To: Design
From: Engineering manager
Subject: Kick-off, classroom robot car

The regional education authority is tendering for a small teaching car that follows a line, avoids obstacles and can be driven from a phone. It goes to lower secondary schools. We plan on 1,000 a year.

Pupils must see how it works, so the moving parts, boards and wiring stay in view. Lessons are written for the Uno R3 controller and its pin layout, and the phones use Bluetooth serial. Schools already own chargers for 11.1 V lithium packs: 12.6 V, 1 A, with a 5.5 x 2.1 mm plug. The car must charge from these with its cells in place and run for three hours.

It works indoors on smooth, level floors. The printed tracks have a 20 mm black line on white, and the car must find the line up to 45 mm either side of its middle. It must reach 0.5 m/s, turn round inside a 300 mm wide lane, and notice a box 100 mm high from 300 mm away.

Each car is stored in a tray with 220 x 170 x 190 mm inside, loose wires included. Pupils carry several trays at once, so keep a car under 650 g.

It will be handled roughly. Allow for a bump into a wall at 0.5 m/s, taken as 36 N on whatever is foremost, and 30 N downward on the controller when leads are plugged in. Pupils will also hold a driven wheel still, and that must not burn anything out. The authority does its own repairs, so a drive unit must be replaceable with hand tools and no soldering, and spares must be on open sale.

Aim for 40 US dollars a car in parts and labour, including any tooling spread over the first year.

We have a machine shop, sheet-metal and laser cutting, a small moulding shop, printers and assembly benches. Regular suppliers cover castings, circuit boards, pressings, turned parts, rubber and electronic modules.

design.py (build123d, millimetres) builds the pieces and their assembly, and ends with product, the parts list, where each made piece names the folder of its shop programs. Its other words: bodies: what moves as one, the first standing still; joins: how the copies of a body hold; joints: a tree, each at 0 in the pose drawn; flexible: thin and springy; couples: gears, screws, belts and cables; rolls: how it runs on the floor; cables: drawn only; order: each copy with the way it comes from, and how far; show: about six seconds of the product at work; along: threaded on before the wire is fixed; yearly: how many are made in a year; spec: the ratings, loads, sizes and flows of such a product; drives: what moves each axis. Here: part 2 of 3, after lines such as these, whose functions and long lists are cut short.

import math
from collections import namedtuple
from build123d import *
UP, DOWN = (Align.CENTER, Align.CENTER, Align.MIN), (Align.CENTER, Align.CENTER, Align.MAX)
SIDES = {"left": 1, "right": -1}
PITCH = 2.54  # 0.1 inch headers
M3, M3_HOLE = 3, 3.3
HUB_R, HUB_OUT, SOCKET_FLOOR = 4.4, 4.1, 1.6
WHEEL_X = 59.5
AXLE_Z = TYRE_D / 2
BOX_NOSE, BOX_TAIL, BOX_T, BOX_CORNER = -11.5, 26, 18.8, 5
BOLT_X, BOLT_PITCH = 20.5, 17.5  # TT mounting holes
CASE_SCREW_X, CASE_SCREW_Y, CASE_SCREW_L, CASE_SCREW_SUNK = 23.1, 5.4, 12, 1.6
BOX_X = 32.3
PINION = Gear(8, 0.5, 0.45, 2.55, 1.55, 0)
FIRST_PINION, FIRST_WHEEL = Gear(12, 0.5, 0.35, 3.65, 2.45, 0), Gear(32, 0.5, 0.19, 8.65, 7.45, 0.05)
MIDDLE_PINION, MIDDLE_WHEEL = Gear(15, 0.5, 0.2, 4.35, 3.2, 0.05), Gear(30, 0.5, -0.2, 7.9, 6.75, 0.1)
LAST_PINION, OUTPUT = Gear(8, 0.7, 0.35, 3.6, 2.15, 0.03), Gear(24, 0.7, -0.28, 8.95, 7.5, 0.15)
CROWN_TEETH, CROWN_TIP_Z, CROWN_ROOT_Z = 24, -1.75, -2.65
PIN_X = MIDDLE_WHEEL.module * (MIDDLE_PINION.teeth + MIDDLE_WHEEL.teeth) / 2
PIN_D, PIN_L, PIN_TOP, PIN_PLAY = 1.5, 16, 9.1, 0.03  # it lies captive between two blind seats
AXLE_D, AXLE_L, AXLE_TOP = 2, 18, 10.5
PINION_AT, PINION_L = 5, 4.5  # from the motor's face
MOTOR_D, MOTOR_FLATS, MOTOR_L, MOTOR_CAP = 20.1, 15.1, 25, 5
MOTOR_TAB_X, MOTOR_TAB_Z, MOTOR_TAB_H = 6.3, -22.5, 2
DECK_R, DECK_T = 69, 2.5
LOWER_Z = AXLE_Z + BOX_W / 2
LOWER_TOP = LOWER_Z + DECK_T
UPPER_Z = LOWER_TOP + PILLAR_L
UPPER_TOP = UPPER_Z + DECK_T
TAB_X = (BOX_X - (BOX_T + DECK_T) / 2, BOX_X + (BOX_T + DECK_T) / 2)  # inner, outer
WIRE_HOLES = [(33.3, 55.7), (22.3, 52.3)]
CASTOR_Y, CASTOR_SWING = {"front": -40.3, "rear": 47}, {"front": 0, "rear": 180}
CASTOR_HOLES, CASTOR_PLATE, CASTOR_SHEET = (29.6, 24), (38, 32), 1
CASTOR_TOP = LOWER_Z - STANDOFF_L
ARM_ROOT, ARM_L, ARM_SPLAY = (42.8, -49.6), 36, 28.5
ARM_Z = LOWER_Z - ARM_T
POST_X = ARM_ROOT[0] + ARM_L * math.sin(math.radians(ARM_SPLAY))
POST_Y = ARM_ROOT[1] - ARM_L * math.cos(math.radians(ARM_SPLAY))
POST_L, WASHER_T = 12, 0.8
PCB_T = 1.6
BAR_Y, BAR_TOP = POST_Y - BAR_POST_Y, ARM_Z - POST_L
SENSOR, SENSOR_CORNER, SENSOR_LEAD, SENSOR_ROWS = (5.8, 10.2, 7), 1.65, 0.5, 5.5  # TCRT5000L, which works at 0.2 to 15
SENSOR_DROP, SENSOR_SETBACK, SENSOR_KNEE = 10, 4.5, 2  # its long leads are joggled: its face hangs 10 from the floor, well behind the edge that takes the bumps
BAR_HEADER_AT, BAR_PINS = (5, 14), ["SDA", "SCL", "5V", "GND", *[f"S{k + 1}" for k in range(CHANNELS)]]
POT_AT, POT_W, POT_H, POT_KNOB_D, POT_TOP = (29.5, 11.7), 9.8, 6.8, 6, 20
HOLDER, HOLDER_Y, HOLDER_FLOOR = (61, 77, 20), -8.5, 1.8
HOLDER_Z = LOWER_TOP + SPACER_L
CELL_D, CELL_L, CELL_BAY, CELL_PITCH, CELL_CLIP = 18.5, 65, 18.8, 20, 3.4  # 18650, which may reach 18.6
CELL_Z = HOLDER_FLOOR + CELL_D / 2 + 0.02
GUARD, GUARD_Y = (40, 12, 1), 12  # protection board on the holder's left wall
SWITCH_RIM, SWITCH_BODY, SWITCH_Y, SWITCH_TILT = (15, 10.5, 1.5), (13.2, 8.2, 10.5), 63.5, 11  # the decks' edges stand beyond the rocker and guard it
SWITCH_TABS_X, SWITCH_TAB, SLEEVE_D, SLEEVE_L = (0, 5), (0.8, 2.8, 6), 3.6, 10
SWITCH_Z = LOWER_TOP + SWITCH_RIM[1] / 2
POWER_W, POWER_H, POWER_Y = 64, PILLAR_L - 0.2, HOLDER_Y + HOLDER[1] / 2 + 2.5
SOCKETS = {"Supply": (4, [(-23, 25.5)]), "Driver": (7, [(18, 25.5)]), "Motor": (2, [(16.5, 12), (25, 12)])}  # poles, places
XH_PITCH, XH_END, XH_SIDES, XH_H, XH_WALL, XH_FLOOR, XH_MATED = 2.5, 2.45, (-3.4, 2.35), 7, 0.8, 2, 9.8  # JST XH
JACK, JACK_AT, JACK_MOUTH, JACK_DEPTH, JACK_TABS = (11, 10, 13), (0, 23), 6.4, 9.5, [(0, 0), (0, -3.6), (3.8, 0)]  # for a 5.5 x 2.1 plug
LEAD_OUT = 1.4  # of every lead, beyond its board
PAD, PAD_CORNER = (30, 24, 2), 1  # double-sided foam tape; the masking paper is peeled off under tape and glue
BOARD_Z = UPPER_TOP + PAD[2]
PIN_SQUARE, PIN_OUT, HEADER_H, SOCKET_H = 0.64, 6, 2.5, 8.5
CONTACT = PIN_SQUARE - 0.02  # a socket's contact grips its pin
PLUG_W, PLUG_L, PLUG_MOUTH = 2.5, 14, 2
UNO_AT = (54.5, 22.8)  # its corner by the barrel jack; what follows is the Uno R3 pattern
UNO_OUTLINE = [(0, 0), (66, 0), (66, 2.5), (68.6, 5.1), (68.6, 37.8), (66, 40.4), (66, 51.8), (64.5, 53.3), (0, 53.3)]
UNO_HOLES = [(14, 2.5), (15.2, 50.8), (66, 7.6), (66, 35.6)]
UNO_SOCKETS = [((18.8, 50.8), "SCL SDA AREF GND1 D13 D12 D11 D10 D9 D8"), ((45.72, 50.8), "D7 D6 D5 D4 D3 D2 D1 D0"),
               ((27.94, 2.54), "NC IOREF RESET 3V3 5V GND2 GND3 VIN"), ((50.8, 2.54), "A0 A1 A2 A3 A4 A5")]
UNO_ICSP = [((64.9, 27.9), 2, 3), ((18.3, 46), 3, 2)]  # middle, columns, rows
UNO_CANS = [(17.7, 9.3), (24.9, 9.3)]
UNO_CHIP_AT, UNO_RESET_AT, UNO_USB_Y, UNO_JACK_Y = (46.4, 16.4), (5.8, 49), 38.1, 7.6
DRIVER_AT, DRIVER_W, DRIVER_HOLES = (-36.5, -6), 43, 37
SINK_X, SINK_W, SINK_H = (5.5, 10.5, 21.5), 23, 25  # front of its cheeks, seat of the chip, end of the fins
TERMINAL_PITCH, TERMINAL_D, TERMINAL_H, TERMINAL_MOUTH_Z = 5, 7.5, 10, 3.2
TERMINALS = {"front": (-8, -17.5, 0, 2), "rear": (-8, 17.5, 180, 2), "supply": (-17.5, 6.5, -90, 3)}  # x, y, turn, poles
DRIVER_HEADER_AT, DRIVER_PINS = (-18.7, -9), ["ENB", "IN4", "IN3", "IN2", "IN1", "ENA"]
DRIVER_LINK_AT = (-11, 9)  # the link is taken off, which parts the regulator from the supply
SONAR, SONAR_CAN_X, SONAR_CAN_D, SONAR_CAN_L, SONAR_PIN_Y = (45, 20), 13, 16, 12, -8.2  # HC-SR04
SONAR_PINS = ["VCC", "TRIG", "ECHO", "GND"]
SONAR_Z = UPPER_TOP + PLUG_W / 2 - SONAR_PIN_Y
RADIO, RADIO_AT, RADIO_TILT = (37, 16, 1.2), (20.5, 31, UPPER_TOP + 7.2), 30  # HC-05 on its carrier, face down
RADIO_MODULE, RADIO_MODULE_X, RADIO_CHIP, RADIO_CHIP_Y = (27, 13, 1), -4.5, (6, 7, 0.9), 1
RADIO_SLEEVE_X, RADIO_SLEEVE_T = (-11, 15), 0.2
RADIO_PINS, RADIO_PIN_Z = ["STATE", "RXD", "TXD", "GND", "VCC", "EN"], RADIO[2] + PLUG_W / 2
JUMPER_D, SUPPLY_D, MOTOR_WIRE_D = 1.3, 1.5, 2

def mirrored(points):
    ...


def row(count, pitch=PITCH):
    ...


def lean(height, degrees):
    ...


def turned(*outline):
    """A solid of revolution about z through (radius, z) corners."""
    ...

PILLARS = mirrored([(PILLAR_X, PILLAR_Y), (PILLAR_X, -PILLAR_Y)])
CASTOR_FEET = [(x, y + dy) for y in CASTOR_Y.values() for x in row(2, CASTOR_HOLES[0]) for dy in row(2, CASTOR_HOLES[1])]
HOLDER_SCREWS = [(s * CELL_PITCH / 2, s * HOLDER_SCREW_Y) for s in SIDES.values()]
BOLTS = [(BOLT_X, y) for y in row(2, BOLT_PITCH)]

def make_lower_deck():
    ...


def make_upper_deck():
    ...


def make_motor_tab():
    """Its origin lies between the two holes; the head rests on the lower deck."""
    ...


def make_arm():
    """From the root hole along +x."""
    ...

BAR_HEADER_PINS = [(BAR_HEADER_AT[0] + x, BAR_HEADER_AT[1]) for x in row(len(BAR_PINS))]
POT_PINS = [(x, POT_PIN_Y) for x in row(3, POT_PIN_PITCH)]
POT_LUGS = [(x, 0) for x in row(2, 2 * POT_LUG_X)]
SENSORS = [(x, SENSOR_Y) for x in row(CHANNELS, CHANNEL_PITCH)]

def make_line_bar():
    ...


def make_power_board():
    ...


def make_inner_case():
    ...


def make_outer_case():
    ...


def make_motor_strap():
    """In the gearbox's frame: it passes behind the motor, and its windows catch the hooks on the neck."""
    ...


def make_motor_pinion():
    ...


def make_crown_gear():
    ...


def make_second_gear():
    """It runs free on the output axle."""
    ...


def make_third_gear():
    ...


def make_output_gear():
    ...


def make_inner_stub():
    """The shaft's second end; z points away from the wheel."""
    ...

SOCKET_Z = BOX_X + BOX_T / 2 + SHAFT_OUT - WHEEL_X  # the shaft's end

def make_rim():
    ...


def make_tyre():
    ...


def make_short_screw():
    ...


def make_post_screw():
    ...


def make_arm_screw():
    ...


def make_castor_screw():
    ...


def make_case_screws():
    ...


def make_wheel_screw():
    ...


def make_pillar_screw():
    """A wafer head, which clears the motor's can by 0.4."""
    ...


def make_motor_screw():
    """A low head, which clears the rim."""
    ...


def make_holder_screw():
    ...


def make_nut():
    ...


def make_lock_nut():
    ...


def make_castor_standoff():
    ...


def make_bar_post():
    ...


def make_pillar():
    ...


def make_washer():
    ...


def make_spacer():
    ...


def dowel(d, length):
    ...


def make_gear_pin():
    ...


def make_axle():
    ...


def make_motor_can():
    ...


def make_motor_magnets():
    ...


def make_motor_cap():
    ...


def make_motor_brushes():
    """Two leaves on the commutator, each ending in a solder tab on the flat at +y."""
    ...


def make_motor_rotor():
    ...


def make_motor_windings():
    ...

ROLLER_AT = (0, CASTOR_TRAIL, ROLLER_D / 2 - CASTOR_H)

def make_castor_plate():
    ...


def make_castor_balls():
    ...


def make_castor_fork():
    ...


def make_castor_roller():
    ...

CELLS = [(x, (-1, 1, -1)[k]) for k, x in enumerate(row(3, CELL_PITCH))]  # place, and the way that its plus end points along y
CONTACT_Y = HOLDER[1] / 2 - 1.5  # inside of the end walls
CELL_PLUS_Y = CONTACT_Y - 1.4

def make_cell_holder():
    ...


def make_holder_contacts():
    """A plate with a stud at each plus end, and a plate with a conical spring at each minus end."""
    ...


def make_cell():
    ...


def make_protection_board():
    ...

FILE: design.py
def make_switch_housing():
    """The rocker faces +z and tips about y."""
    with BuildPart() as housing:
        Box(*SWITCH_RIM, align=UP)
        fillet(housing.edges().filter_by(Axis.Z), 1)
        chamfer(housing.faces().sort_by(Axis.Z)[-1].edges(), 0.4)
        Box(*SWITCH_BODY, align=DOWN)
        with Locations((0, 0, -4)):
            Box(SWITCH_BODY[0] - 2, SWITCH_BODY[1] - 1.4, 10, align=UP, mode=Mode.SUBTRACT)
        with Locations((0, 0, SWITCH_RIM[2] / 2)):
            Cylinder(0.65, SWITCH_BODY[1] - 0.5, rotation=(90, 0, 0), mode=Mode.SUBTRACT)
        with Locations(*[(-x, 0, -SWITCH_BODY[2]) for x in SWITCH_TABS_X]):
            Box(*SWITCH_TAB, align=DOWN)
    return housing.part


def make_switch_rocker():
    r, top = SWITCH_BODY[0] / 2 - 1.15, 1.6
    with BuildPart() as rocker:
        with BuildSketch(Plane.XZ):
            Circle(r)
            Polygon((0, top), (-r, top + lean(r, SWITCH_TILT)), (-r, -2), (r, -2), (r, top + lean(r, SWITCH_TILT)), align=None, mode=Mode.INTERSECT)
        extrude(amount=SWITCH_BODY[1] / 2 - 0.85, both=True)
        Cylinder(0.6, SWITCH_BODY[1] - 0.6, rotation=(90, 0, 0))
    return rocker.part


def make_switch_sleeve():
    """Heat-shrink over a tab and its wire, along -z from the switch's back."""
    with BuildPart() as sleeve:
        add(turned((0, 0), (SLEEVE_D / 2, 0), (SLEEVE_D / 2, -SWITCH_TAB[2] - 1), (SUPPLY_D / 2 + 0.4, -SLEEVE_L), (0, -SLEEVE_L)))
        Box(SWITCH_TAB[0] - 0.04, SWITCH_TAB[1] - 0.04, SWITCH_TAB[2], align=DOWN, mode=Mode.SUBTRACT)
        with Locations((0, 0, -SLEEVE_L)):
            Cylinder(SUPPLY_D / 2 + 0.05, SLEEVE_L - SWITCH_TAB[2], align=UP, mode=Mode.SUBTRACT)
    return sleeve.part


# ======== Bought: headers, sockets, plugs, line sensors and the threshold potentiometer

def header(places, tail=0.0):
    """Plastic bars on z = 0 with their pins; returns both."""
    with BuildPart() as pins:
        with Locations(*[(x, y, -tail) for x, y in places]):
            Box(PIN_SQUARE, PIN_SQUARE, tail + HEADER_H + PIN_OUT, align=UP)
    with BuildPart() as bar:
        with Locations(*places):
            Box(PITCH, PITCH, HEADER_H, align=UP)
        add(pins.part, mode=Mode.SUBTRACT)
    return bar.part, pins.part


def make_bar_header():
    return header([(x, 0) for x in row(len(BAR_PINS))])[0]


def make_bar_header_pin():
    return header([(0, 0)], tail=3)[1]


def plug_housing():
    with BuildPart() as housing:
        Box(PLUG_W, PLUG_W, PLUG_L, align=UP)
        with Locations((0, 0, PLUG_L)):  # the wire is crimped in here
            Box(1.7, 1.7, PLUG_MOUTH, align=DOWN, mode=Mode.SUBTRACT)
        with Locations((0, -PLUG_W / 2, PLUG_L / 2 + 1)):  # window of the contact's latch
            Box(1.4, 0.7, 3, mode=Mode.SUBTRACT)
    return housing.part


def make_pin_plug():
    with BuildPart() as plug:
        add(plug_housing())
        Box(PIN_SQUARE, PIN_SQUARE, PIN_OUT, align=DOWN)
    return plug.part


def make_socket_plug():
    with BuildPart() as plug:
        add(plug_housing())
        Box(CONTACT, CONTACT, PIN_OUT + 0.5, align=UP, mode=Mode.SUBTRACT)
    return plug.part


def xh_outline(poles, inset=0.0):
    with BuildSketch() as outline:
        with Locations((0, sum(XH_SIDES) / 2)):
            Rectangle((poles - 1) * XH_PITCH + 2 * (XH_END - inset), XH_SIDES[1] - XH_SIDES[0] - 2 * inset)
    return outline.sketch


def xh_keys(poles, width):
    """The plug's two ribs, or their slots in the socket's wall."""
    with BuildPart() as keys:
        with Locations(*[(x, XH_SIDES[1], XH_FLOOR + 1) for x in row(2, (poles - 1) * XH_PITCH)]):
            Box(width, XH_WALL + 0.1, XH_H - XH_FLOOR, align=(Align.CENTER, Align.MAX, Align.MIN))
    return keys.part


def xh_socket(poles):
    with BuildPart() as socket:
        extrude(xh_outline(poles), XH_H)
        extrude(Plane.XY.offset(XH_FLOOR) * xh_outline(poles, XH_WALL), XH_H, mode=Mode.SUBTRACT)
        chamfer(socket.faces().sort_by(Axis.Z)[-1].inner_wires()[0].edges(), 0.3)
        add(xh_keys(poles, 1.2), mode=Mode.SUBTRACT)
        with Locations(*[(x, 0, -PCB_T - LEAD_OUT) for x in row(poles, XH_PITCH)]):
            Box(PIN_SQUARE, PIN_SQUARE, LEAD_OUT + PCB_T + XH_H - 1, align=UP)
    return socket.part


def xh_plug(poles):
    """In its socket's frame."""
    with BuildPart() as plug:
        extrude(Plane.XY.offset(XH_FLOOR) * xh_outline(poles, XH_WALL + 0.05), XH_MATED - XH_FLOOR)
        extrude(Plane.XY.offset(XH_MATED) * xh_outline(poles), -0.8)  # flange to pull by
        add(xh_keys(poles, 1))
        with Locations(*[(x, 0) for x in row(poles, XH_PITCH)]):
            Box(CONTACT, CONTACT, XH_H - 0.5, align=UP, mode=Mode.SUBTRACT)
            with Locations((0, 0, XH_MATED)):
                Box(2.1, 2.4, PLUG_MOUTH, align=DOWN, mode=Mode.SUBTRACT)
    return plug.part


def make_supply_socket():
    return xh_socket(SOCKETS["Supply"][0])


def make_driver_socket():
    return xh_socket(SOCKETS["Driver"][0])


def make_motor_socket():
    return xh_socket(SOCKETS["Motor"][0])


def make_supply_plug():
    return xh_plug(SOCKETS["Supply"][0])


def make_driver_plug():
    return xh_plug(SOCKETS["Driver"][0])


def make_motor_plug():
    return xh_plug(SOCKETS["Motor"][0])


def make_charge_socket():
    with BuildPart() as socket:
        Box(*JACK, align=UP)
        with Locations((0, 0, JACK[2])):
            Cylinder(JACK_MOUTH / 2, JACK_DEPTH, align=DOWN, mode=Mode.SUBTRACT)
        chamfer(socket.faces().sort_by(Axis.Z)[-1].edges(), 0.4)
    return socket.part


def make_charge_contacts():
    """The centre pin, and the three tabs under the socket."""
    with BuildPart() as contacts:
        with Locations((0, 0, JACK[2] - JACK_DEPTH)):
            add(dowel(2, JACK_DEPTH - 1))
        with Locations(*JACK_TABS):
            Box(1.5, 0.4, PCB_T + LEAD_OUT, align=DOWN)
    return contacts.part


def make_line_sensor():
    """It looks along -z from its back at z = 0; the emitter lies at the chamfered end."""
    rim = SENSOR[2] - 1.6
    with BuildPart() as sensor:
        with BuildSketch() as plan:
            Rectangle(*SENSOR[:2])
            chamfer(plan.vertices().group_by(Axis.Y)[0], SENSOR_CORNER)
        extrude(amount=-rim)
        Box(SENSOR[0], 1, SENSOR[2], align=DOWN)  # the wall between the lenses
        with Locations(*[(0, y, -rim) for y in row(2, 4.4)]):
            Sphere(1.5)
    return sensor.part


def make_sensor_leads():
    """From the sensor's back, forward and up through the bar; a jig forms them and sets the height for soldering."""
    path = [(0, 0), (0, SENSOR_KNEE), (-SENSOR_SETBACK, SENSOR_DROP - SENSOR_KNEE), (-SENSOR_SETBACK, SENSOR_DROP + PCB_T + LEAD_OUT)]
    with BuildPart() as lead:
        with BuildSketch(Plane.YZ):
            Polygon(*[(y + s * SENSOR_LEAD / 2, z) for s in (1, -1) for y, z in path[::s]], align=None)
        extrude(amount=SENSOR_LEAD / 2, both=True)
    with BuildPart() as leads:
        with GridLocations(PITCH, SENSOR_ROWS, 2, 2):
            add(lead.part)
    return leads.part


def make_potentiometer():
    with BuildPart() as body:
        Box(POT_W, POT_W, POT_H, align=UP)
        chamfer(body.faces().sort_by(Axis.Z)[-1].edges(), 0.3)
        with Locations((0, 0, POT_H)):
            Cone(4, 3.6, 0.8, align=UP)
            with Locations((POT_W / 2 - 1.3, 1.3 - POT_W / 2)):  # dimple of the stop
                Cylinder(0.6, 0.5, align=DOWN, mode=Mode.SUBTRACT)
        with Locations(*[(0, y, 0) for y in row(2, POT_W)]):  # the base stands back between the cover's two cheeks
            Box(POT_W - 0.8, 0.6, POT_H - 0.8, align=UP, mode=Mode.SUBTRACT)
        with Locations((0, 0, 2)):
            Cylinder(POT_KNOB_D / 2 + 0.05, POT_H, align=UP, mode=Mode.SUBTRACT)
        with Locations(*[(x, y, -3) for x, y in POT_PINS]):
            Box(0.8, 0.4, 6, align=UP)
        with Locations(*[(x, y + 1.6, 2.6) for x, y in POT_PINS]):
            Box(0.8, 3.2, 0.4, align=UP)
        with Locations(*POT_LUGS):
            Box(0.6, 1.6, 3, align=DOWN)
    return body.part


def make_potentiometer_knob():
    r = POT_KNOB_D / 2
    with BuildPart() as knob:
        add(turned((0, 2.05), (r, 2.05), (r, POT_TOP - 0.5), (r - 0.5, POT_TOP), (0, POT_TOP)))
        with Locations((0, 0, POT_TOP)):
            Box(4, 0.8, 1, align=DOWN, rotation=(0, 0, 45), mode=Mode.SUBTRACT)
            with PolarLocations(r, 18):
                Box(0.6, 0.4, 7.5, align=DOWN, mode=Mode.SUBTRACT)
    return knob.part


# ======== Bought: controller. The parts of each module but the radio stand on z = 0, the top of its board

UNO_PINS = {name: (x + k * PITCH, y) for (x, y), names in UNO_SOCKETS for k, name in enumerate(names.split())}
ICSP_PINS = [(x + dx, y + dy) for (x, y), columns, rows in UNO_ICSP for dx in row(columns) for dy in row(rows)]
UNO_ICSP_PINS = {"ICSP 5V": ICSP_PINS[5], "ICSP GND": ICSP_PINS[3], "ICSP2 5V": ICSP_PINS[10]}


def can_capacitor(d, height):
    return turned((0, 0), (d / 2, 0), (d / 2, 0.8), (d / 2 - 0.3, 1.2), (d / 2, 1.6), (d / 2, height - 0.4), (d / 2 - 0.4, height), (0, height))


def crystal():
    with BuildPart() as can:
        with BuildSketch():
            SlotOverall(11, 4.4)
        extrude(amount=0.6)
        with BuildSketch():
            SlotOverall(10.2, 3.7)
        extrude(amount=3.6)
        fillet(can.faces().sort_by(Axis.Z)[-1].edges(), 0.5)
    return can.part


def make_controller_board():
    with BuildPart() as board:
        with BuildSketch():
            Polygon(*UNO_OUTLINE, align=None)
            with Locations(*UNO_HOLES):
                Circle(1.6, mode=Mode.SUBTRACT)
        extrude(amount=-PCB_T)
    return board.part


def make_controller_sockets():
    """Socket headers, barrel jack and chips."""
    with BuildPart() as parts:
        for (x, y), names in UNO_SOCKETS:
            count = len(names.split())
            with Locations((x + (count - 1) * PITCH / 2, y)):
                Box(count * PITCH, PITCH, SOCKET_H, align=UP)
        with Locations(*[(x, y, SOCKET_H) for x, y in UNO_PINS.values()]):
            Box(CONTACT, CONTACT, PIN_OUT + 0.5, align=DOWN, mode=Mode.SUBTRACT)
        add(header(ICSP_PINS)[0])
        with Locations((0, UNO_JACK_Y)):  # 5.5 x 2.1 barrel jack
            Box(3.6, 9, 11, align=UP)
            with Locations((6.8, 0)):
                Box(10, 9, 6.5, align=UP)
            with Locations(Location((6.8, 0, 6.5), (0, 90, 0))):
                Cylinder(4.1, 10)
            with Locations(Location((-1.8, 0, 6.5), (0, 90, 0))):
                add(turned((1, 1.5), (0, 1), (0, 0), (3.2, 0), (3.2, 10), (1, 10)), mode=Mode.SUBTRACT)
        with Locations(UNO_CHIP_AT):  # ATmega328P in its socket
            Box(35.6, 10, 3.5, align=UP)
            Box(34.8, 6.8, 7.6, align=UP)
            with Locations((17.4, 0, 7.6)):  # notch at pin 1
                Cylinder(1, 0.8, align=DOWN, mode=Mode.SUBTRACT)
        with Locations(*UNO_CANS):  # the capacitors' bases
            Box(6.8, 6.8, 0.8, align=UP)
            Cylinder(3.15, 0.8, align=UP, mode=Mode.SUBTRACT)
        for x, y, size in [(20, 34.5, (5, 5, 1)), (7.5, 17.5, (6.5, 3.5, 1.7)), (21.5, 2.8, (4.3, 2.6, 2)), (26.5, 19, (3, 3, 1)), (5.5, 26.5, (4.5, 3.2, 1)),
                           (21, 16, (1.6, 2.9, 1.2)), (18.5, 19, (2.9, 1.6, 1.2))]:
            with Locations((x, y)):  # USB bridge, regulator, diode, amplifier, fuse, 3.3 V regulator, transistor
                Box(*size, align=UP)
    return parts.part


def make_controller_metalwork():
    """USB-B shell, capacitors, crystal, reset switch, pins and chip parts."""
    with BuildPart() as parts:
        with Locations((1.6, UNO_USB_Y)):
            Box(16.2, 12, 10.9, align=UP)
        fillet(parts.edges().filter_by(Axis.X).group_by(Axis.Z)[-1], 0.5)
        with Locations(*[(6.2, UNO_USB_Y + y, 0) for y in row(2, 12)]):  # seams of the shell's rear cover, and its catches
            Box(0.3, 0.6, 10.2, align=UP, mode=Mode.SUBTRACT)
            with Locations((0, 0, 8.5)):
                Box(3, 0.6, 1.6, mode=Mode.SUBTRACT)
        with BuildSketch(Plane.YZ.offset(-6.5)):  # USB-B mouth
            with Locations((UNO_USB_Y, 5.5)):
                Polygon((-4.2, -3.9), (4.2, -3.9), (4.2, 2.4), (2.7, 3.9), (-2.7, 3.9), (-4.2, 2.4), align=None)
                Rectangle(5.4, 3.1, mode=Mode.SUBTRACT)
        extrude(amount=8.5, mode=Mode.SUBTRACT)
        with Locations(*UNO_CANS):
            add(can_capacitor(6.3, 5.8))
        with Locations((17.7, 26.3)):
            add(crystal())
        with Locations(UNO_RESET_AT):
            Box(6.2, 6.2, 2.5, align=UP)
            with GridLocations(4.6, 4.6, 2, 2):  # rivets of its cover
                Cylinder(0.5, 2.8, align=UP)
            with GridLocations(0, 4, 1, 2):  # legs
                Box(8.4, 0.8, 0.5, align=UP)
        add(make_reset_button(), mode=Mode.SUBTRACT)
        add(header(ICSP_PINS)[1])
        with Locations((*UNO_CHIP_AT, 3.5)):
            with GridLocations(PITCH, 7.3, 14, 2):
                Box(1.3, 0.5, 2.4, align=UP)
        with Locations(*[(28, y) for y in (34, 36.5, 42)], *[(x, 21.5) for x in (13.5, 17, 20.5)], *[(12.8, y) for y in (31, 34, 37, 40)], (58.5, 37), (41, 25), (45, 25), (1.3, 45.3), (1.3, 49), (1.3, 52.3)):
            Box(2, 1.2, 0.8, align=UP)
        with Locations((17.3, 15.5), (24.3, 15.5), (11.8, 45), (11.8, 48), *[(x, 30.3) for x in (15, 17, 19, 21)]):
            Box(1.2, 2, 0.8, align=UP)
    return parts.part


def make_reset_button():
    with BuildPart() as button:
        with Locations(UNO_RESET_AT):
            add(turned((0, 1.4), (2.2, 1.4), (2.2, 2.1), (1.6, 2.1), (1.6, 3.3), (1.4, 3.5), (0, 3.5)))
    return button.part


# ======== Bought: L298N motor driver

DRIVER_PIN_AT = {name: (DRIVER_HEADER_AT[0], DRIVER_HEADER_AT[1] + y) for name, y in zip(DRIVER_PINS, row(len(DRIVER_PINS)))}
DRIVER_POSTS = [DRIVER_PIN_AT[name] for name in DRIVER_PINS[1:-1]] + [(DRIVER_LINK_AT[0], DRIVER_LINK_AT[1] + y) for y in row(2)]
POLES = {name: [Location((x, y), turn) * Location((along, 0)) for along in row(poles, TERMINAL_PITCH)] for name, (x, y, turn, poles) in TERMINALS.items()}
ALL_POLES = [pole for poles in POLES.values() for pole in poles]


def make_driver_board():
    with BuildPart() as board:
        with BuildSketch():
            RectangleRounded(DRIVER_W, DRIVER_W, 1.5)
            with GridLocations(DRIVER_HOLES, DRIVER_HOLES, 2, 2):
                Circle(1.5, mode=Mode.SUBTRACT)
        extrude(amount=-PCB_T)
    return board.part


def make_driver_heat_sink():
    front, seat, back = SINK_X
    with BuildPart() as sink:
        with BuildSketch():
            with Locations((seat + 1.2, 0)):
                Rectangle(2.4, SINK_W)
            with Locations(*[((front + back) / 2, y) for y in row(2, SINK_W - 1.1)]):
                Rectangle(back - front, 1.1)
            with Locations(*[((seat + back) / 2, y) for y in row(3, SINK_W / 4)]):
                Rectangle(back - seat, 1.1)
        extrude(amount=SINK_H)
    return sink.part


def make_driver_chips():
    """L298N, regulator, eight flyback diodes, input header, and the links on both enable pins."""
    with BuildPart() as parts:
        with Locations((SINK_X[1] - 3.1, 0, 5)):
            Box(3, 19.6, 10.7, align=UP)
        with Locations((-3, -7.5)):
            Box(6, 6.5, 2.3, align=UP)
        with Locations((6, 0)):
            with GridLocations(3.4, 35, 4, 2):
                Box(2.6, 4.4, 2.2, align=UP)
        add(header(DRIVER_POSTS)[0])
        with Locations(*[(DRIVER_PIN_AT[name][0] + PITCH / 2, DRIVER_PIN_AT[name][1]) for name in ("ENA", "ENB")]):
            Box(2 * PITCH, 2.4, HEADER_H + PIN_OUT, align=UP)
    return parts.part


def make_driver_terminals():
    """The wires enter each pole from its own -y."""
    with BuildPart() as pole:
        Box(TERMINAL_PITCH, TERMINAL_D, TERMINAL_H, align=UP)
        chamfer(pole.edges().filter_by(Axis.X).group_by(Axis.Z)[-1], 1)
        with Locations((0, 0, TERMINAL_H)):
            Cylinder(1.8, 3, align=DOWN, mode=Mode.SUBTRACT)
        with Locations((0, -1.5, TERMINAL_MOUTH_Z)):
            Box(3.8, 6, 4, mode=Mode.SUBTRACT)
    with BuildPart() as terminals:
        with Locations(*ALL_POLES):
            add(pole.part)
    return terminals.part


def make_driver_metalwork():
    """Capacitors, the chip's tab, screw and legs, input pins, the open pins of the regulator's link, and terminal screws."""
    with BuildPart() as parts:
        with Locations((-3, 5.5), (-10.6, -7)):
            add(can_capacitor(8, 10.5))
        with Locations((SINK_X[1] - 0.8, 0, 5)):
            Box(1.6, 19.6, 17.5, align=UP)
        with Locations(Location((SINK_X[1] - 1.6, 0, 19.4), (0, -90, 0))):
            Cone(2.7, 2, 2, align=UP)
        with Locations(*[(SINK_X[1] - 3.6 - 0.8 * (k % 2), y) for k, y in enumerate(row(15, PITCH / 2))]):
            Box(0.5, 0.7, 5, align=UP)
        add(header(DRIVER_POSTS)[1])
        with Locations(*ALL_POLES):
            with Locations((0, 0, TERMINAL_H - 3)):
                Cylinder(1.7, 2, align=UP)
            with Locations((0, 0, TERMINAL_H - 1)):
                Box(3.6, 0.6, 1.4, mode=Mode.SUBTRACT)
    return parts.part


# ======== Bought: ultrasonic and radio modules

SONAR_PIN_AT = {name: (x, SONAR_PIN_Y) for name, x in zip(SONAR_PINS, row(len(SONAR_PINS)))}
SONAR_BACK = Location((0, 0, -PCB_T), (0, 180, 0))
RADIO_HEADER = Location((RADIO[0] / 2 - HEADER_H, 0, RADIO_PIN_Z), (0, 90, 0))
RADIO_PIN_AT = {name: (0, y) for name, y in zip(RADIO_PINS, row(len(RADIO_PINS)))}


def make_sonar_board():
    with BuildPart() as board:
        with BuildSketch():
            Rectangle(*SONAR)
            with GridLocations(41, 16.5, 2, 2):
                Circle(0.9, mode=Mode.SUBTRACT)
        extrude(amount=-PCB_T)
    return board.part


def make_sonar_cans():
    r, end = SONAR_CAN_D / 2, SONAR_CAN_L
    with BuildPart() as parts:
        with GridLocations(2 * SONAR_CAN_X, 0, 2, 1):
            add(turned((r - 0.6, 0), (r, 0), (r, end - 0.5), (r - 0.5, end), (r - 1.5, end), (r - 1.5, end - 0.6), (r - 0.6, end - 0.6)))
        with Locations((0, 7.4)):
            add(crystal())
        with Locations(SONAR_BACK):
            add(header(SONAR_PIN_AT.values())[1])
    return parts.part


def make_sonar_inserts():
    """Base, piezo cone and mesh of each transducer; chips and header on the back."""
    r, mesh = SONAR_CAN_D / 2 - 0.6, SONAR_CAN_L - 0.6
    with BuildPart() as parts:
        with GridLocations(2 * SONAR_CAN_X, 0, 2, 1):
            add(turned((0, 0), (r, 0), (r, 2.5), (1, 2.5), (1, 5), (3.5, 7), (0, 6)))
            with Locations((0, 0, mesh)):
                Cylinder(r, 0.5, align=DOWN)
                with GridLocations(0, 1.2, 1, 11):
                    Box(2 * r + 1, 0.5, 0.4, mode=Mode.SUBTRACT)
        with Locations(SONAR_BACK):
            add(header(SONAR_PIN_AT.values())[0])
            with Locations(*[(x, 2.5) for x in row(3, 15)]):
                Box(3.9, 8.7, 1.5, align=UP)
    return parts.part


def make_radio_board():
    with BuildPart() as board:
        Box(*RADIO, align=UP)
    return board.part


def make_radio_module():
    with BuildPart() as module:
        with Locations((RADIO_MODULE_X, 0, RADIO[2])):
            Box(*RADIO_MODULE, align=UP)
            with GridLocations(1.5, RADIO_MODULE[1], 13, 2):  # solder notches along both edges
                Cylinder(0.35, RADIO_MODULE[2], align=UP, mode=Mode.SUBTRACT)
        with Locations(*[(x, RADIO_CHIP_Y, RADIO[2] + RADIO_MODULE[2]) for x in (-1.5, 5.3)]):
            Box(*RADIO_CHIP, align=UP)
    return module.part


def make_radio_sleeve():
    """Clear film, shrunk over the carrier, the module and its chips."""
    carrier, module, top = RADIO[1] / 2, RADIO_MODULE[1] / 2, RADIO[2] + RADIO_MODULE[2]
    inside = [(-carrier, 0), (carrier, 0), (carrier, RADIO[2]), (module, top), *[(RADIO_CHIP_Y + y, top + RADIO_CHIP[2]) for y in row(2, -RADIO_CHIP[1])], (-module, top), (-carrier, RADIO[2])]
    with BuildPart() as sleeve:
        with BuildSketch(Plane.YZ.offset(RADIO_SLEEVE_X[0])):
            Polygon(*inside, align=None)
            offset(amount=RADIO_SLEEVE_T)
            Polygon(*inside, align=None, mode=Mode.SUBTRACT)
        extrude(amount=RADIO_SLEEVE_X[1] - RADIO_SLEEVE_X[0])
    return sleeve.part


def make_radio_header():
    with BuildPart() as part:
        with Locations(RADIO_HEADER):
            add(header(RADIO_PIN_AT.values())[0])
        Box(2 * RADIO[0], 2 * RADIO[1], 2 * RADIO[2], mode=Mode.SUBTRACT)
    return part.part


def make_radio_pins():
    with BuildPart() as part:
        with Locations(RADIO_HEADER):
            add(header(RADIO_PIN_AT.values())[1])
    return part.part


# ======== Tape and hot-melt glue

def make_foam_pad():
    with BuildPart() as pad:
        with BuildSketch():
            RectangleRounded(*PAD[:2], PAD_CORNER)
        extrude(amount=PAD[2])
    return pad.part


def make_sonar_glue():
    with BuildPart() as bead:
        with BuildSketch(Plane.YZ):
            Circle(5)
            Rectangle(5, 5, align=(Align.MIN, Align.MIN), mode=Mode.INTERSECT)
        extrude(amount=6, both=True)
    return bead.part


def make_radio_glue():
    """A wedge under the module's chips; its origin lies on the deck under the carrier's middle."""
    height = RADIO_AT[2] - UPPER_TOP - (RADIO[2] + RADIO_MODULE[2] + RADIO_CHIP[2] + RADIO_SLEEVE_T) / math.cos(math.radians(RADIO_TILT))
    with BuildPart() as bead:
        with BuildSketch(Plane.YZ.offset(-4.5)):
            Polygon((-2, 0), (6, 0), (5.4, height + lean(5.4, RADIO_TILT)), (-1, height - lean(1, RADIO_TILT)), align=None)
        extrude(amount=9)
    return bead.part


def make_switch_glue():
    """A bed that rises on both sides of the body."""
    bed = (SWITCH_RIM[1] - SWITCH_BODY[1]) / 2
    with BuildPart() as bead:
        with BuildSketch(Plane.XZ):
            Trapezoid(SWITCH_BODY[0] + 5, bed + 3, 65, align=(Align.CENTER, Align.MIN))
            with Locations((0, bed)):
                Rectangle(*SWITCH_BODY[:2], align=(Align.CENTER, Align.MIN), mode=Mode.SUBTRACT)
        extrude(amount=SWITCH_BODY[2] / 2 - 0.5, both=True)
    return bead.part


# ======== Places

FLIP = Location((0, 0, 0), (180, 0, 0))
GEARBOX = {side: Plane((s * BOX_X, 0, AXLE_Z), (0, 1, 0), (s, 0, 0)).location for side, s in SIDES.items()}
ON_PIN = Location((PIN_X, 0, 0))
MOTOR = Plane((BOX_TAIL, 0, 0), (0, 1, 0), (-1, 0, 0)).location  # in the gearbox, with its solder tabs inboard
WHEEL = Location((0, 0, WHEEL_X - BOX_X))
CASTOR = {end: Location((0, y, CASTOR_TOP), CASTOR_SWING[end]) for end, y in CASTOR_Y.items()}
BAR = Location((0, BAR_Y, BAR_TOP))
TRAY = Location((0, HOLDER_Y, HOLDER_Z))
PROTECTION = TRAY * Plane((HOLDER[0] / 2, GUARD_Y, GUARD[1] / 2), (0, 1, 0), (1, 0, 0)).location
POWER = Plane((0, POWER_Y, LOWER_TOP), (-1, 0, 0), (0, 1, 0)).location
ON_POWER = {name: [POWER * Location((*place, PCB_T)) for place in places] for name, (_, places) in SOCKETS.items()}
CHARGE = POWER * Location((*JACK_AT, PCB_T))
UNDER_BAR = [BAR * Location((x, y + SENSOR_SETBACK, -PCB_T - SENSOR_DROP)) for x, y in SENSORS]
SWITCH = Plane((0, SWITCH_Y, SWITCH_Z), (1, 0, 0), (0, 1, 0)).location
UNO = Location((*UNO_AT, BOARD_Z + PCB_T), 180)
DRIVER = Location((*DRIVER_AT, BOARD_Z + PCB_T))
SONAR_PLACE = Location((0, -DECK_R - PCB_T, SONAR_Z), (90, 0, 0))
RADIO_PLACE = Plane(RADIO_AT, (-1, 0, 0), Vector(0, 0, -1).rotate(Axis.X, RADIO_TILT)).location
POSTS = [(s * POST_X, POST_Y) for s in SIDES.values()]
ARM_ROOTS = [(s * ARM_ROOT[0], ARM_ROOT[1]) for s in SIDES.values()]

# Where a plug sits on each pin, and the piece that it grips
PINS = {name: (UNO * Location((*at, SOCKET_H), 180), "Controller sockets-1") for name, at in UNO_PINS.items()}
PINS |= {name: (UNO * Location((*at, HEADER_H), 180), "Controller metalwork-1") for name, at in UNO_ICSP_PINS.items()}
PINS |= {f"bar {name}": (BAR * Location((*at, HEADER_H)), f"Bar header pin-{k}") for k, (name, at) in enumerate(zip(BAR_PINS, BAR_HEADER_PINS), 1)}
PINS |= {f"driver {name}": (DRIVER * Location((*at, HEADER_H), -90), "Driver metalwork-1") for name, at in DRIVER_PIN_AT.items()}
PINS |= {f"sonar {name}": (SONAR_PLACE * SONAR_BACK * Location((-x, y, HEADER_H), 180), "Sonar cans-1") for name, (x, y) in SONAR_PIN_AT.items()}
PINS |= {f"radio {name}": (RADIO_PLACE * RADIO_HEADER * Location((*at, HEADER_H), 90), "Radio pins-1") for name, at in RADIO_PIN_AT.items()}


# ======== Wiring

def at(place, x, y, z):
    return (place * Location((x, y, z))).position


def strand(way, side, across, layer=0.0, twists=()):
    """One wire of a ribbon, so many wires to the side of its middle and so many layers off it."""
    way = [Vector(p) for p in way]
    runs = [(b - a).normalized() for a, b in zip(way[:1] + way[:-1], way[1:] + way[-1:])]
    frames = [Plane(p, Vector(side) - run * run.dot(Vector(side)), run).location for p, run in zip(way, runs)]
    return [at(frame * Location((0, 0, 0), twist), across * JUMPER_D, layer * JUMPER_D, 0) for frame, twist in zip(frames, twists or [0] * len(way))]


def bundled(across, layer):
    """The bar's ribbon is folded into two layers, and makes a half twist behind its arch."""
    return strand(BAR_RIBBON, X, across, layer, BAR_TWIST)


X, Y = (1, 0, 0), (0, 1, 0)
BAR_RIBBON = [(2, -81, 68), (0, -82, 85), (0, -80, 101), (-1, -73, 118), (-2, -62, 131), (-3, -51, 138), (-3, -35, 141), (-2, -19, 139), (-1, -4, 135), (0, 8, 128)]
BAR_TWIST = [0, 0, 0, 0, 0, 0, 20, 70, 130, 180]
DRIVER_RIBBON = [(19, -19, 123), (27, -17, 135), (32, -13, 147), (31, -7, 157), (21, 0, 165), (8, 3, 166), (-11, -1, 157), (-32, -5, 140), (-47, -11, 122)]
SONAR_RIBBON = [(0, -43, 82.5), (-4, -38, 89), (-13, -36, 94), (-22, -31, 99), (-25, -27, 107), (-21, -23, 116), (-12, -21, 126), (-3, -21, 132)]
RADIO_RIBBON = [(-3, -6, 117), (-12, 1, 127), (-32, 2, 137), (-50, 3, 139), (-68, 14, 129), (-71, 27, 109), (-60, 32, 98), (-44, 34, 91), (-28, 33, 86)]
DRIVER_SIDE, SONAR_SIDE = (0.4, 1, 0.2), (-0.3, -1, 0.5)  # the way that each ribbon's width lies

# colour, first pin, last pin, the way between them
JUMPERS = [
    ("grey", "bar 5V", "5V", bundled(-2.5, 0.5) + [(11, 16, 119)]),
    ("purple", "bar GND", "GND2", bundled(-1.5, 0.5) + [(8, 17, 119)]),
    ("blue", "bar S1", "A0", bundled(-0.5, 0.5) + [(3, 18, 118)]),
    ("green", "bar S2", "A1", bundled(-1.5, -0.5) + [(1, 16, 118)]),
    ("yellow", "bar S3", "A2", bundled(-0.5, -0.5) + [(-1, 16, 118)]),
    ("orange", "bar S4", "A3", bundled(0.5, -0.5) + [(-3, 16, 118)]),
    ("red", "bar S5", "A4", bundled(1.5, -0.5) + [(-5, 16, 118)]),
    ("green", "bar S6", "A5", bundled(0.5, 0.5) + [(-6, 18, 119)]),
    ("yellow", "bar S7", "D7", bundled(1.5, 0.5)[:7] + [(2, -19, 136), (9, -8, 131), (14, -7, 121), (12, -18, 114)]),
    ("orange", "bar S8", "D8", bundled(2.5, 0.5)[:7] + [(4, -20, 137), (11, -7, 133), (16, -6, 120), (14, -18, 113)]),
    ("blue", "D10", "driver IN1", strand(DRIVER_RIBBON, DRIVER_SIDE, 1.5)),
    ("purple", "D9", "driver IN3", strand(DRIVER_RIBBON, DRIVER_SIDE, 0.5)),
    ("grey", "D6", "driver IN2", [(10, -22, 117)] + strand(DRIVER_RIBBON, DRIVER_SIDE, -0.5)[1:]),
    ("white", "D5", "driver IN4", [(10, -27, 118)] + strand(DRIVER_RIBBON, DRIVER_SIDE, -1.5)[1:]),
    ("yellow", "sonar VCC", "D12", strand(SONAR_RIBBON, SONAR_SIDE, 1.5) + [(11, -25, 129), (20, -28, 119)]),
    ("orange", "sonar TRIG", "D11", strand(SONAR_RIBBON, SONAR_SIDE, 0.5) + [(3, -27, 126), (5, -30, 116), (17, -29, 112)]),
    ("red", "sonar ECHO", "D4", strand(SONAR_RIBBON, SONAR_SIDE, -0.5) + [(3, -24, 127), (-1, -29, 116)]),
    ("brown", "sonar GND", "GND1", strand(SONAR_RIBBON, SONAR_SIDE, -1.5) + [(5, -23, 127), (10, -26, 117), (24, -27, 112)]),
    ("blue", "D2", "radio TXD", strand(RADIO_RIBBON, Y, 0)),
    ("green", "D3", "radio RXD", strand(RADIO_RIBBON, Y, -1)),
    ("purple", "GND3", "radio GND", [(6, 12, 114), (-11, 2, 119)] + strand(RADIO_RIBBON, Y, 1)[1:]),
    ("red", "ICSP2 5V", "radio VCC", [(26, -24, 115), (12, -16, 137), (-5, -3, 146), (-26, 8, 146), (-47, 24, 134), (-55, 35, 114), (-44, 37, 97), (-28, 36, 89)]),
]
# colour, pin of the controller, pole of the driver's supply terminal, the way between them
FEEDS = [
    ("blue", "ICSP GND", 1, [(-8, -1, 113), (-5, 2, 130), (-18, -6, 144), (-39, -18, 140), (-58, -32, 125), (-67, -40, 105), (-71, -31, 87), (-72, -14, 84), (-68, -2, 86)]),
    ("orange", "ICSP 5V", 2, [(-11, -3, 116), (-10, 3, 131), (-18, -7, 139), (-29, -23, 133), (-37, -37, 114), (-48, -46, 92), (-58, -44, 84), (-66, -24, 83), (-66, -8, 85)]),
]
PLUGGED = [pin for _, first, last, _ in JUMPERS for pin in (first, last)] + [pin for _, pin, _, _ in FEEDS]
PIN_PLUGS = [pin for pin in PLUGGED if pin in UNO_PINS]
SOCKET_PLUGS = [pin for pin in PLUGGED if pin not in UNO_PINS]


def out_of_plug(pin):
    return [at(PINS[pin][0], 0, 0, z) for z in (PLUG_L - PLUG_MOUTH, PLUG_L + 1)]


def out_of_terminal(name, pole, high=0.0):
    return [at(DRIVER * POLES[name][pole], 0, y, TERMINAL_MOUTH_Z + high) for y in (1.5, -TERMINAL_D / 2)]


def motor_lead(s, upper, hole):
    """From a solder tab, round the back of the motor and up through the lower deck."""
    x, y, z = s * (BOX_X - MOTOR_FLATS / 2 - MOTOR_TAB_H), BOX_TAIL - MOTOR_TAB_Z, AXLE_Z + (MOTOR_TAB_X if upper else -MOTOR_TAB_X)
    way = [] if upper else [(s * 27, 57, 28), (s * 31, 59, 34)]
    return [(x, y, z), *way, (s * hole[0], hole[1], LOWER_Z + DECK_T / 2)]


def cable(colour, d, points):
    """A wire through the points, each with the direction that it has there."""
    points = [Vector(p) for p in points]
    runs = [b - a for a, b in zip(points, points[1:])]
    ways = [(a / a.length**2 + b / b.length**2).normalized() for a, b in zip(runs, runs[1:])]
    arc_end = lambda run, way: run * (2 * run.dot(way) / run.length**2) - way
    ways = [arc_end(runs[0], ways[0]), *ways, arc_end(runs[-1], ways[-1])]
    return {"d": d, "finish": f"{colour} plastic", "through": [["frame", [round(v, 2) for v in p], [round(v, 3) for v in w.normalized()]] for p, w in zip(points, ways)]}


def power_wires():
    """Colour, diameter, first end, way and last end of each."""
    pad = lambda x: [at(PROTECTION, x, y, GUARD[2] + SUPPLY_D / 2) for y in (3, GUARD[1] / 2)]
    contact = lambda x, end: [at(TRAY, x, end * (CONTACT_Y - 0.9), CELL_Z + z) for z in (6, 8)]
    tab = lambda k: [at(SWITCH, -SWITCH_TABS_X[k], 0, -SWITCH_BODY[2] - z) for z in (SWITCH_TAB[2], SLEEVE_L - 0.5)]
    plug = lambda name, pole, n=0: [at(ON_POWER[name][n], row(SOCKETS[name][0], XH_PITCH)[pole], 0, XH_MATED + z) for z in (-PLUG_MOUTH, 0)]
    return [
        # pack plus, two balance taps and pack minus, round the cells to the protection board
        ("red", SUPPLY_D, contact(CELLS[2][0], -1), [(26, -47, 75), (33, -47, 75), (39, -36, 74), (35, -21, 71)], pad(-16)),
        ("white", SUPPLY_D, contact(CELLS[1][0], -1), [(4, -46, 74), (22, -51, 72), (36, -47, 72), (41, -36, 74), (35, -13, 72)], pad(-9)),
        ("white", SUPPLY_D, contact(CELLS[2][0], 1), [(23, 25, 74), (28, 18, 75), (31, 10, 70)], pad(3)),
        ("black", SUPPLY_D, contact(CELLS[0][0], 1), [(-16, 28, 74), (1, 30, 73), (26, 28, 75), (33, 19, 75), (33, 4, 70)], pad(-3)),
        # protection board and switch, to the supply plug
        ("black", SUPPLY_D, pad(17), [(33, 24, 68), (39, 37, 72), (38, 47, 72), (30, 51, 72)], plug("Supply", 1)),
        ("red", SUPPLY_D, pad(11), [(34, 19, 70), (42, 35, 74), (40, 50, 74), (27, 54, 73)], plug("Supply", 3)),
        ("red", SUPPLY_D, tab(0), [(1, 41, 51), (6, 38, 50), (13, 40, 52), (16, 44, 54), (22, 51, 61), (26, 50, 68)], plug("Supply", 0)),
        ("red", SUPPLY_D, tab(1), [(-3, 37, 53), (6, 37, 58), (9, 40, 59), (16, 50, 63), (20, 50, 68)], plug("Supply", 2)),
        # left and right motor, to their plugs
        ("yellow", MOTOR_WIRE_D, motor_lead(1, False, WIRE_HOLES[0]), [(30, 54, 52), (13, 53, 60), (-1, 54, 60), (-10, 52, 59)], plug("Motor", 0)),
        ("blue", MOTOR_WIRE_D, motor_lead(1, True, WIRE_HOLES[1]), [(22, 53, 49), (8, 56, 60), (-3, 57, 60), (-13, 53, 59)], plug("Motor", 1)),
        ("yellow", MOTOR_WIRE_D, motor_lead(-1, True, WIRE_HOLES[1]), [(-23, 52, 53)], plug("Motor", 0, 1)),
        ("blue", MOTOR_WIRE_D, motor_lead(-1, False, WIRE_HOLES[0]), [(-31, 54, 51), (-28, 50, 56)], plug("Motor", 1, 1)),
        # driver plug, round the right rear pillar and up through open slots: 9 V, ground and 5 V, the left motor, the right motor
        ("red", SUPPLY_D, plug("Driver", 0), [(-22, 57, 69), (-40, 53, 66), (-53, 36, 66), (-56, 26, 74), (-63, 22, 86), (-65, 10, 88)], out_of_terminal("supply", 0)),
        ("black", SUPPLY_D, plug("Driver", 1), [(-24, 58, 72), (-41, 53, 71), (-50, 33, 70), (-53, 27, 74), (-62, 19, 84), (-66, 8, 85), (-64, 4, 85)], out_of_terminal("supply", 1, -0.8)),
        ("orange", SUPPLY_D, plug("Driver", 2), [(-26, 56, 73), (-40, 52, 72), (-47, 38, 71), (-51, 26, 75), (-57, 21, 83), (-66, 4, 83), (-63, -2, 84)], out_of_terminal("supply", 2, -0.8)),
        ("yellow", MOTOR_WIRE_D, plug("Driver", 3), [(-31, 56, 70), (-44, 46, 66), (-43, 15, 66), (-35, -21, 67), (-36, -29, 71), (-39, -33, 76), (-45, -32, 83)], out_of_terminal("front", 0)),
        ("blue", MOTOR_WIRE_D, plug("Driver", 4), [(-31, 54, 68), (-41, 46, 65), (-39, 14, 68), (-27, -14, 70), (-21, -31, 74), (-25, -35, 83), (-32, -36, 86)], out_of_terminal("front", 1)),
        ("yellow", MOTOR_WIRE_D, plug("Driver", 5), [(-31.5, 53, 71), (-42, 47, 68.5), (-42.5, 27.5, 72), (-44.5, 21.5, 82)], out_of_terminal("rear", 1)),
        ("blue", MOTOR_WIRE_D, plug("Driver", 6), [(-29.5, 50, 72.5), (-37.5, 50, 72), (-40.5, 47.5, 71), (-39, 28, 71.5), (-39.5, 21.5, 82)], out_of_terminal("rear", 0)),
    ]


def wiring():
    wires = [(colour, JUMPER_D, out_of_plug(first), way, out_of_plug(last)) for colour, first, last, way in JUMPERS]
    wires += [(colour, JUMPER_D, out_of_plug(pin), way, out_of_terminal("supply", pole, 1)) for colour, pin, pole, way in FEEDS]
    return [cable(colour, d, first + way + last[::-1]) for colour, d, first, way, last in wires + power_wires()]


# ======== Assembly

if __name__ == "__main__":
    short_screw, lock_nut, socket_plug, pin_plug = make_short_screw(), make_lock_nut(), make_socket_plug(), make_pin_plug()
    both = lambda place, piece: [box * place * piece for box in GEARBOX.values()]
    each = lambda places, z, piece, turn=Location(): [Location((x, y, z)) * turn * piece for x, y in places]
    in_boxes = lambda places, z, piece, turn=Location(): [box * copy for box in GEARBOX.values() for copy in each(places, z, piece, turn)]
    on = lambda places, piece: [place * piece for place in places]
    castors = lambda piece: on(CASTOR.values(), piece)
    tab, arm, cell = make_motor_tab(), make_arm(), make_cell()
    assembly = Compound(children=[
        Location((0, 0, LOWER_Z)) * make_lower_deck(),  # Lower deck-1
        Location((0, 0, UPPER_Z)) * make_upper_deck(),  # Upper deck-1
        *each(PILLARS, LOWER_TOP, make_pillar(), Location((0, 0, 0), 30)),  # Pillar
        *each(PILLARS, LOWER_Z, make_pillar_screw(), FLIP),  # Pillar screw
        *each(PILLARS, UPPER_TOP, make_nut()),  # Nut
        # drives
        *both(FLIP, make_inner_case()),  # Inner case
        *both(Location(), make_outer_case()),  # Outer case
        *both(Location((0, 0, CASE_SCREW_SUNK - BOX_T / 2)) * FLIP, make_case_screws()),  # Case screws
        *both(Location((PIN_X, 0, PIN_TOP - PIN_L)), make_gear_pin()),  # Gear pin
        *both(ON_PIN, make_crown_gear()),  # Crown gear
        *both(Location(), make_second_gear()),  # Second gear
        *both(ON_PIN, make_third_gear()),  # Third gear
        *both(Location(), make_output_gear()),  # Output gear
        *both(Location((0, 0, AXLE_TOP - AXLE_L)), make_axle()),  # Axle
        *both(FLIP, make_inner_stub()),  # Inner stub
        *both(MOTOR, make_motor_can()),  # Motor can
        *both(MOTOR, make_motor_magnets()),  # Motor magnets
        *both(MOTOR, make_motor_cap()),  # Motor cap
        *both(MOTOR, make_motor_brushes()),  # Motor brushes
        *both(MOTOR, make_motor_rotor()),  # Motor rotor
        *both(MOTOR, make_motor_windings()),  # Motor windings
        *both(MOTOR * Location((0, 0, PINION_AT)), make_motor_pinion()),  # Motor pinion
        *both(Location(), make_motor_strap()),  # Motor strap
        *[Plane((s * x - DECK_T / 2, BOLT_X, AXLE_Z), (0, 1, 0), (1, 0, 0)).location * tab for s in SIDES.values() for x in TAB_X],  # Motor tab
        *in_boxes(BOLTS, BOX_T / 2 + DECK_T, make_motor_screw()),  # Motor screw
        *in_boxes(BOLTS, -BOX_T / 2 - DECK_T, lock_nut, FLIP),  # Lock nut
        *both(WHEEL, make_rim()),  # Rim
        *both(WHEEL, make_tyre()),  # Tyre
        *both(WHEEL * Location((0, 0, SOCKET_Z + SOCKET_FLOOR)), make_wheel_screw()),  # Wheel screw
        # castors
        *each(CASTOR_FEET, CASTOR_TOP, make_castor_standoff()),  # Castor standoff
        *each(CASTOR_FEET, LOWER_TOP, short_screw),  # Short screw
        *each(CASTOR_FEET, CASTOR_TOP - CASTOR_SHEET, make_castor_screw(), FLIP),  # Castor screw
        *castors(make_castor_plate()),  # Castor plate
        *castors(make_castor_balls()),  # Castor balls
        *castors(make_castor_fork()),  # Castor fork
        *castors(Location(ROLLER_AT, (0, 90, 0)) * make_castor_roller()),  # Castor roller
        # line bar
        *[Location((s * ARM_ROOT[0], ARM_ROOT[1], ARM_Z), s * ARM_SPLAY - 90) * arm for s in SIDES.values()],  # Arm
        *each(ARM_ROOTS, LOWER_TOP, make_arm_screw()),  # Arm screw
        *each(ARM_ROOTS, ARM_Z, lock_nut, FLIP),  # Lock nut
        *each(POSTS, LOWER_Z, make_washer()),  # Washer
        *each(POSTS, LOWER_Z + WASHER_T, make_post_screw()),  # Post screw
        *each(POSTS, BAR_TOP, make_bar_post()),  # Bar post
        *each(POSTS, BAR_TOP - PCB_T, short_screw, FLIP),  # Short screw
        BAR * Location((0, 0, -PCB_T)) * make_line_bar(),  # Line bar-1
        BAR * Location(BAR_HEADER_AT) * make_bar_header(),  # Bar header-1
        *each([(x, BAR_Y + y) for x, y in BAR_HEADER_PINS], BAR_TOP, make_bar_header_pin()),  # Bar header pin
        BAR * Location(POT_AT) * make_potentiometer(),  # Potentiometer-1
        BAR * Location(POT_AT) * make_potentiometer_knob(),  # Potentiometer knob-1
        *on(UNDER_BAR, make_line_sensor()),  # Line sensor
        *on(UNDER_BAR, make_sensor_leads()),  # Sensor leads
        # supply
        TRAY * make_cell_holder(),  # Cell holder-1
        TRAY * make_holder_contacts(),  # Holder contacts-1
        *each(HOLDER_SCREWS, LOWER_TOP, make_spacer()),  # Spacer
        *each(HOLDER_SCREWS, HOLDER_Z + HOLDER_FLOOR, make_holder_screw()),  # Holder screw
        *each(HOLDER_SCREWS, LOWER_Z, lock_nut, FLIP),  # Lock nut
        *[TRAY * Location((x, way * (CELL_PLUS_Y - CELL_L), CELL_Z), (-90 * way, 0, 0)) * cell for x, way in CELLS],  # Cell
        PROTECTION * make_protection_board(),  # Protection board-1
        POWER * make_power_board(),  # Power board-1
        CHARGE * make_charge_socket(),  # Charge socket-1
        CHARGE * make_charge_contacts(),  # Charge contacts-1
        *on(ON_POWER["Supply"], make_supply_socket()),  # Supply socket
        *on(ON_POWER["Driver"], make_driver_socket()),  # Driver socket
        *on(ON_POWER["Motor"], make_motor_socket()),  # Motor socket
        *on(ON_POWER["Supply"], make_supply_plug()),  # Supply plug
        *on(ON_POWER["Driver"], make_driver_plug()),  # Driver plug
        *on(ON_POWER["Motor"], make_motor_plug()),  # Motor plug
        Location((0, SWITCH_Y - SWITCH_BODY[2] / 2, LOWER_TOP)) * make_switch_glue(),  # Switch glue-1
        SWITCH * make_switch_housing(),  # Switch housing-1
        SWITCH * Location((0, 0, SWITCH_RIM[2] / 2), (0, -SWITCH_TILT, 0)) * make_switch_rocker(),  # Switch rocker-1
        *[SWITCH * Location((-x, 0, -SWITCH_BODY[2])) * make_switch_sleeve() for x in SWITCH_TABS_X],  # Switch sleeve
        # modules
        *each([(UNO_AT[0] - 17, -3), (UNO_AT[0] - 50, 3), DRIVER_AT], UPPER_TOP, make_foam_pad()),  # Foam pad
        UNO * make_controller_board(),  # Controller board-1
        UNO * make_controller_sockets(),  # Controller sockets-1
        UNO * make_controller_metalwork(),  # Controller metalwork-1
        UNO * make_reset_button(),  # Reset button-1
        DRIVER * make_driver_board(),  # Driver board-1
        DRIVER * make_driver_heat_sink(),  # Driver heat sink-1
        DRIVER * make_driver_chips(),  # Driver chips-1
        DRIVER * make_driver_terminals(),  # Driver terminals-1
        DRIVER * make_driver_metalwork(),  # Driver metalwork-1
        *each(mirrored([(SONAR_CAN_X, -DECK_R)]), UPPER_TOP, make_sonar_glue()),  # Sonar glue
        SONAR_PLACE * make_sonar_board(),  # Sonar board-1
        SONAR_PLACE * make_sonar_cans(),  # Sonar cans-1
        SONAR_PLACE * make_sonar_inserts(),  # Sonar inserts-1
        Location((*RADIO_AT[:2], UPPER_TOP)) * make_radio_glue(),  # Radio glue-1
        RADIO_PLACE * make_radio_board(),  # Radio board-1
        RADIO_PLACE * make_radio_module(),  # Radio module-1
        RADIO_PLACE * make_radio_sleeve(),  # Radio sleeve-1
        RADIO_PLACE * make_radio_header(),  # Radio header-1
        RADIO_PLACE * make_radio_pins(),  # Radio pins-1
        *[PINS[pin][0] * pin_plug for pin in PIN_PLUGS],  # Pin plug
        *[PINS[pin][0] * socket_plug for pin in SOCKET_PLUGS],  # Socket plug
    ])


# ======== Product

def made(name, material, finish, **more):
    return {name: {"folder": name.lower().replace(" ", "_"), "material": material, "finish": finish, **more}}


def unit(sold_as, *parts):
    """The pieces of one bought unit: name, material, finish and grams of each."""
    return {name: {"bought": sold_as, "material": material, "finish": finish, "grams": grams} for name, material, finish, grams in parts}


def standoff(name, sold_as, grams, *threads):
    return {name: {"bought": sold_as, "material": "brass", "finish": "brass", "grams": grams,
                   "threads": [{"male": male, "d": M3, "pitch": 0.5, "from": [0, 0, z0], "to": [0, 0, z1]} for male, z0, z1 in threads]}}


def copies(name, *numbers):
    return [f"{name}-{k}" for k in numbers]


def put(names, way=(0, 0, 1), travel=30):
    return {"put": [names] if isinstance(names, str) else names, "from": list(way), "travel": travel}


def hinge(name, on, point, axis, **more):
    return {"name": name, "type": "hinge", "on": on, "moves": name, "at": list(point), "axis": list(axis), **more}


GEAR_MOTOR_PARTS = [  # name, material, finish, grams
    ("Inner case", "abs", "#f2cc0c plastic", 3.8), ("Outer case", "abs", "#f2cc0c plastic", 3.8), ("Case screws", "steel", "zinc steel", 0.54), ("Motor strap", "pet", "clear", 0.7),
    ("Motor pinion", "pa6", "white plastic", 0.05), ("Crown gear", "acetal", "white plastic", 0.5), ("Second gear", "pa6", "white plastic", 0.7), ("Third gear", "acetal", "white plastic", 0.5),
    ("Output gear", "pa6", "white plastic", 0.8), ("Inner stub", "pa6", "white plastic", 0.4), ("Gear pin", "steel", "steel", 0.22), ("Axle", "steel", "steel", 0.44),
    ("Motor can", "steel", "zinc steel", 6), ("Motor magnets", "ferrite", "dark grey", 3.5), ("Motor cap", "pa6", "black plastic", 0.8), ("Motor brushes", "phosphor bronze", "copper", 0.1),
    ("Motor rotor", "steel", "steel", 4.3), ("Motor windings", "copper", "copper", 2)]
CASTOR_PARTS = ["Castor plate", "Castor balls", "Castor fork", "Castor roller"]
HOLDER_NAME = "clip-in battery holder for three 18650 cells in series, 11.1 V, with leads and balance taps"  # its links from cell to cell are not drawn
BELOW = (0, 0, -1)
bodies, joints, couples, drives, joins, mounting_steps, wheel_steps = {"frame": []}, [], [], [], [], [], []

for n, (side, s) in enumerate(SIDES.items(), 1):
    one = lambda *names: [f"{name}-{n}" for name in names]
    pair, outward, inward = (2 * n - 1, 2 * n), (s, 0, 0), (-s, 0, 0)
    wheel, third, second, crown, rotor = (f"{side} {name}" for name in ("wheel", "third gear", "second gear", "crown gear", "rotor"))
    bodies |= {wheel: one("Output gear", "Axle", "Inner stub", "Rim", "Tyre", "Wheel screw"), third: one("Third gear"), second: one("Second gear"),
               crown: one("Crown gear"), rotor: one("Motor rotor", "Motor windings", "Motor pinion")}
    joints += [hinge(name, "frame", (s * BOX_X, y, AXLE_Z), X) for name, y in ((wheel, 0), (third, PIN_X), (second, 0), (crown, PIN_X))]
    joints += [hinge(rotor, "frame", (s * BOX_X, BOX_TAIL, AXLE_Z), Y)]
    couples += [{"follows": third, "drive": wheel, "ratio": -OUTPUT.teeth / LAST_PINION.teeth, "between": one("Third gear", "Output gear")},
                {"follows": second, "drive": third, "ratio": -MIDDLE_WHEEL.teeth / MIDDLE_PINION.teeth, "between": one("Second gear", "Third gear")},
                {"follows": crown, "drive": second, "ratio": -FIRST_WHEEL.teeth / FIRST_PINION.teeth, "between": one("Crown gear", "Second gear")},
                {"follows": rotor, "drive": crown, "ratio": s * CROWN_TEETH / PINION.teeth, "between": one("Motor pinion", "Crown gear")}]
    drives += [{"joint": wheel, "by": one("Motor can", "Motor rotor"), "rated": 0.02, "peak": 0.075, "speed": 1800}]  # on the 9 V rail: 0.5 A, 1.4 A stalled, and 300 rpm or 1 m/s free
    joins += [[*one("Rim", "Output gear"), "press"]]
    gear_motor = one(*[name for name, *_ in GEAR_MOTOR_PARTS])
    mounting_steps += [put(gear_motor, BELOW), put(copies("Motor tab", *pair), travel=35), put(copies("Motor screw", *pair), outward, 35), put(copies("Lock nut", *pair), inward, 8)]
    wheel_steps += [put(one("Rim", "Tyre"), outward), put(one("Wheel screw"), outward)]

for n, (end, y) in enumerate(CASTOR_Y.items(), 1):
    bodies |= {f"{end} swivel": [f"Castor fork-{n}"], f"{end} roller": [f"Castor roller-{n}"]}
    joints += [hinge(f"{end} swivel", "frame", (0, y, CASTOR_TOP), (0, 0, 1)), hinge(f"{end} roller", f"{end} swivel", at(CASTOR[end], *ROLLER_AT), X)]

bodies |= {"threshold": ["Potentiometer knob-1"], "power switch": ["Switch rocker-1"]}
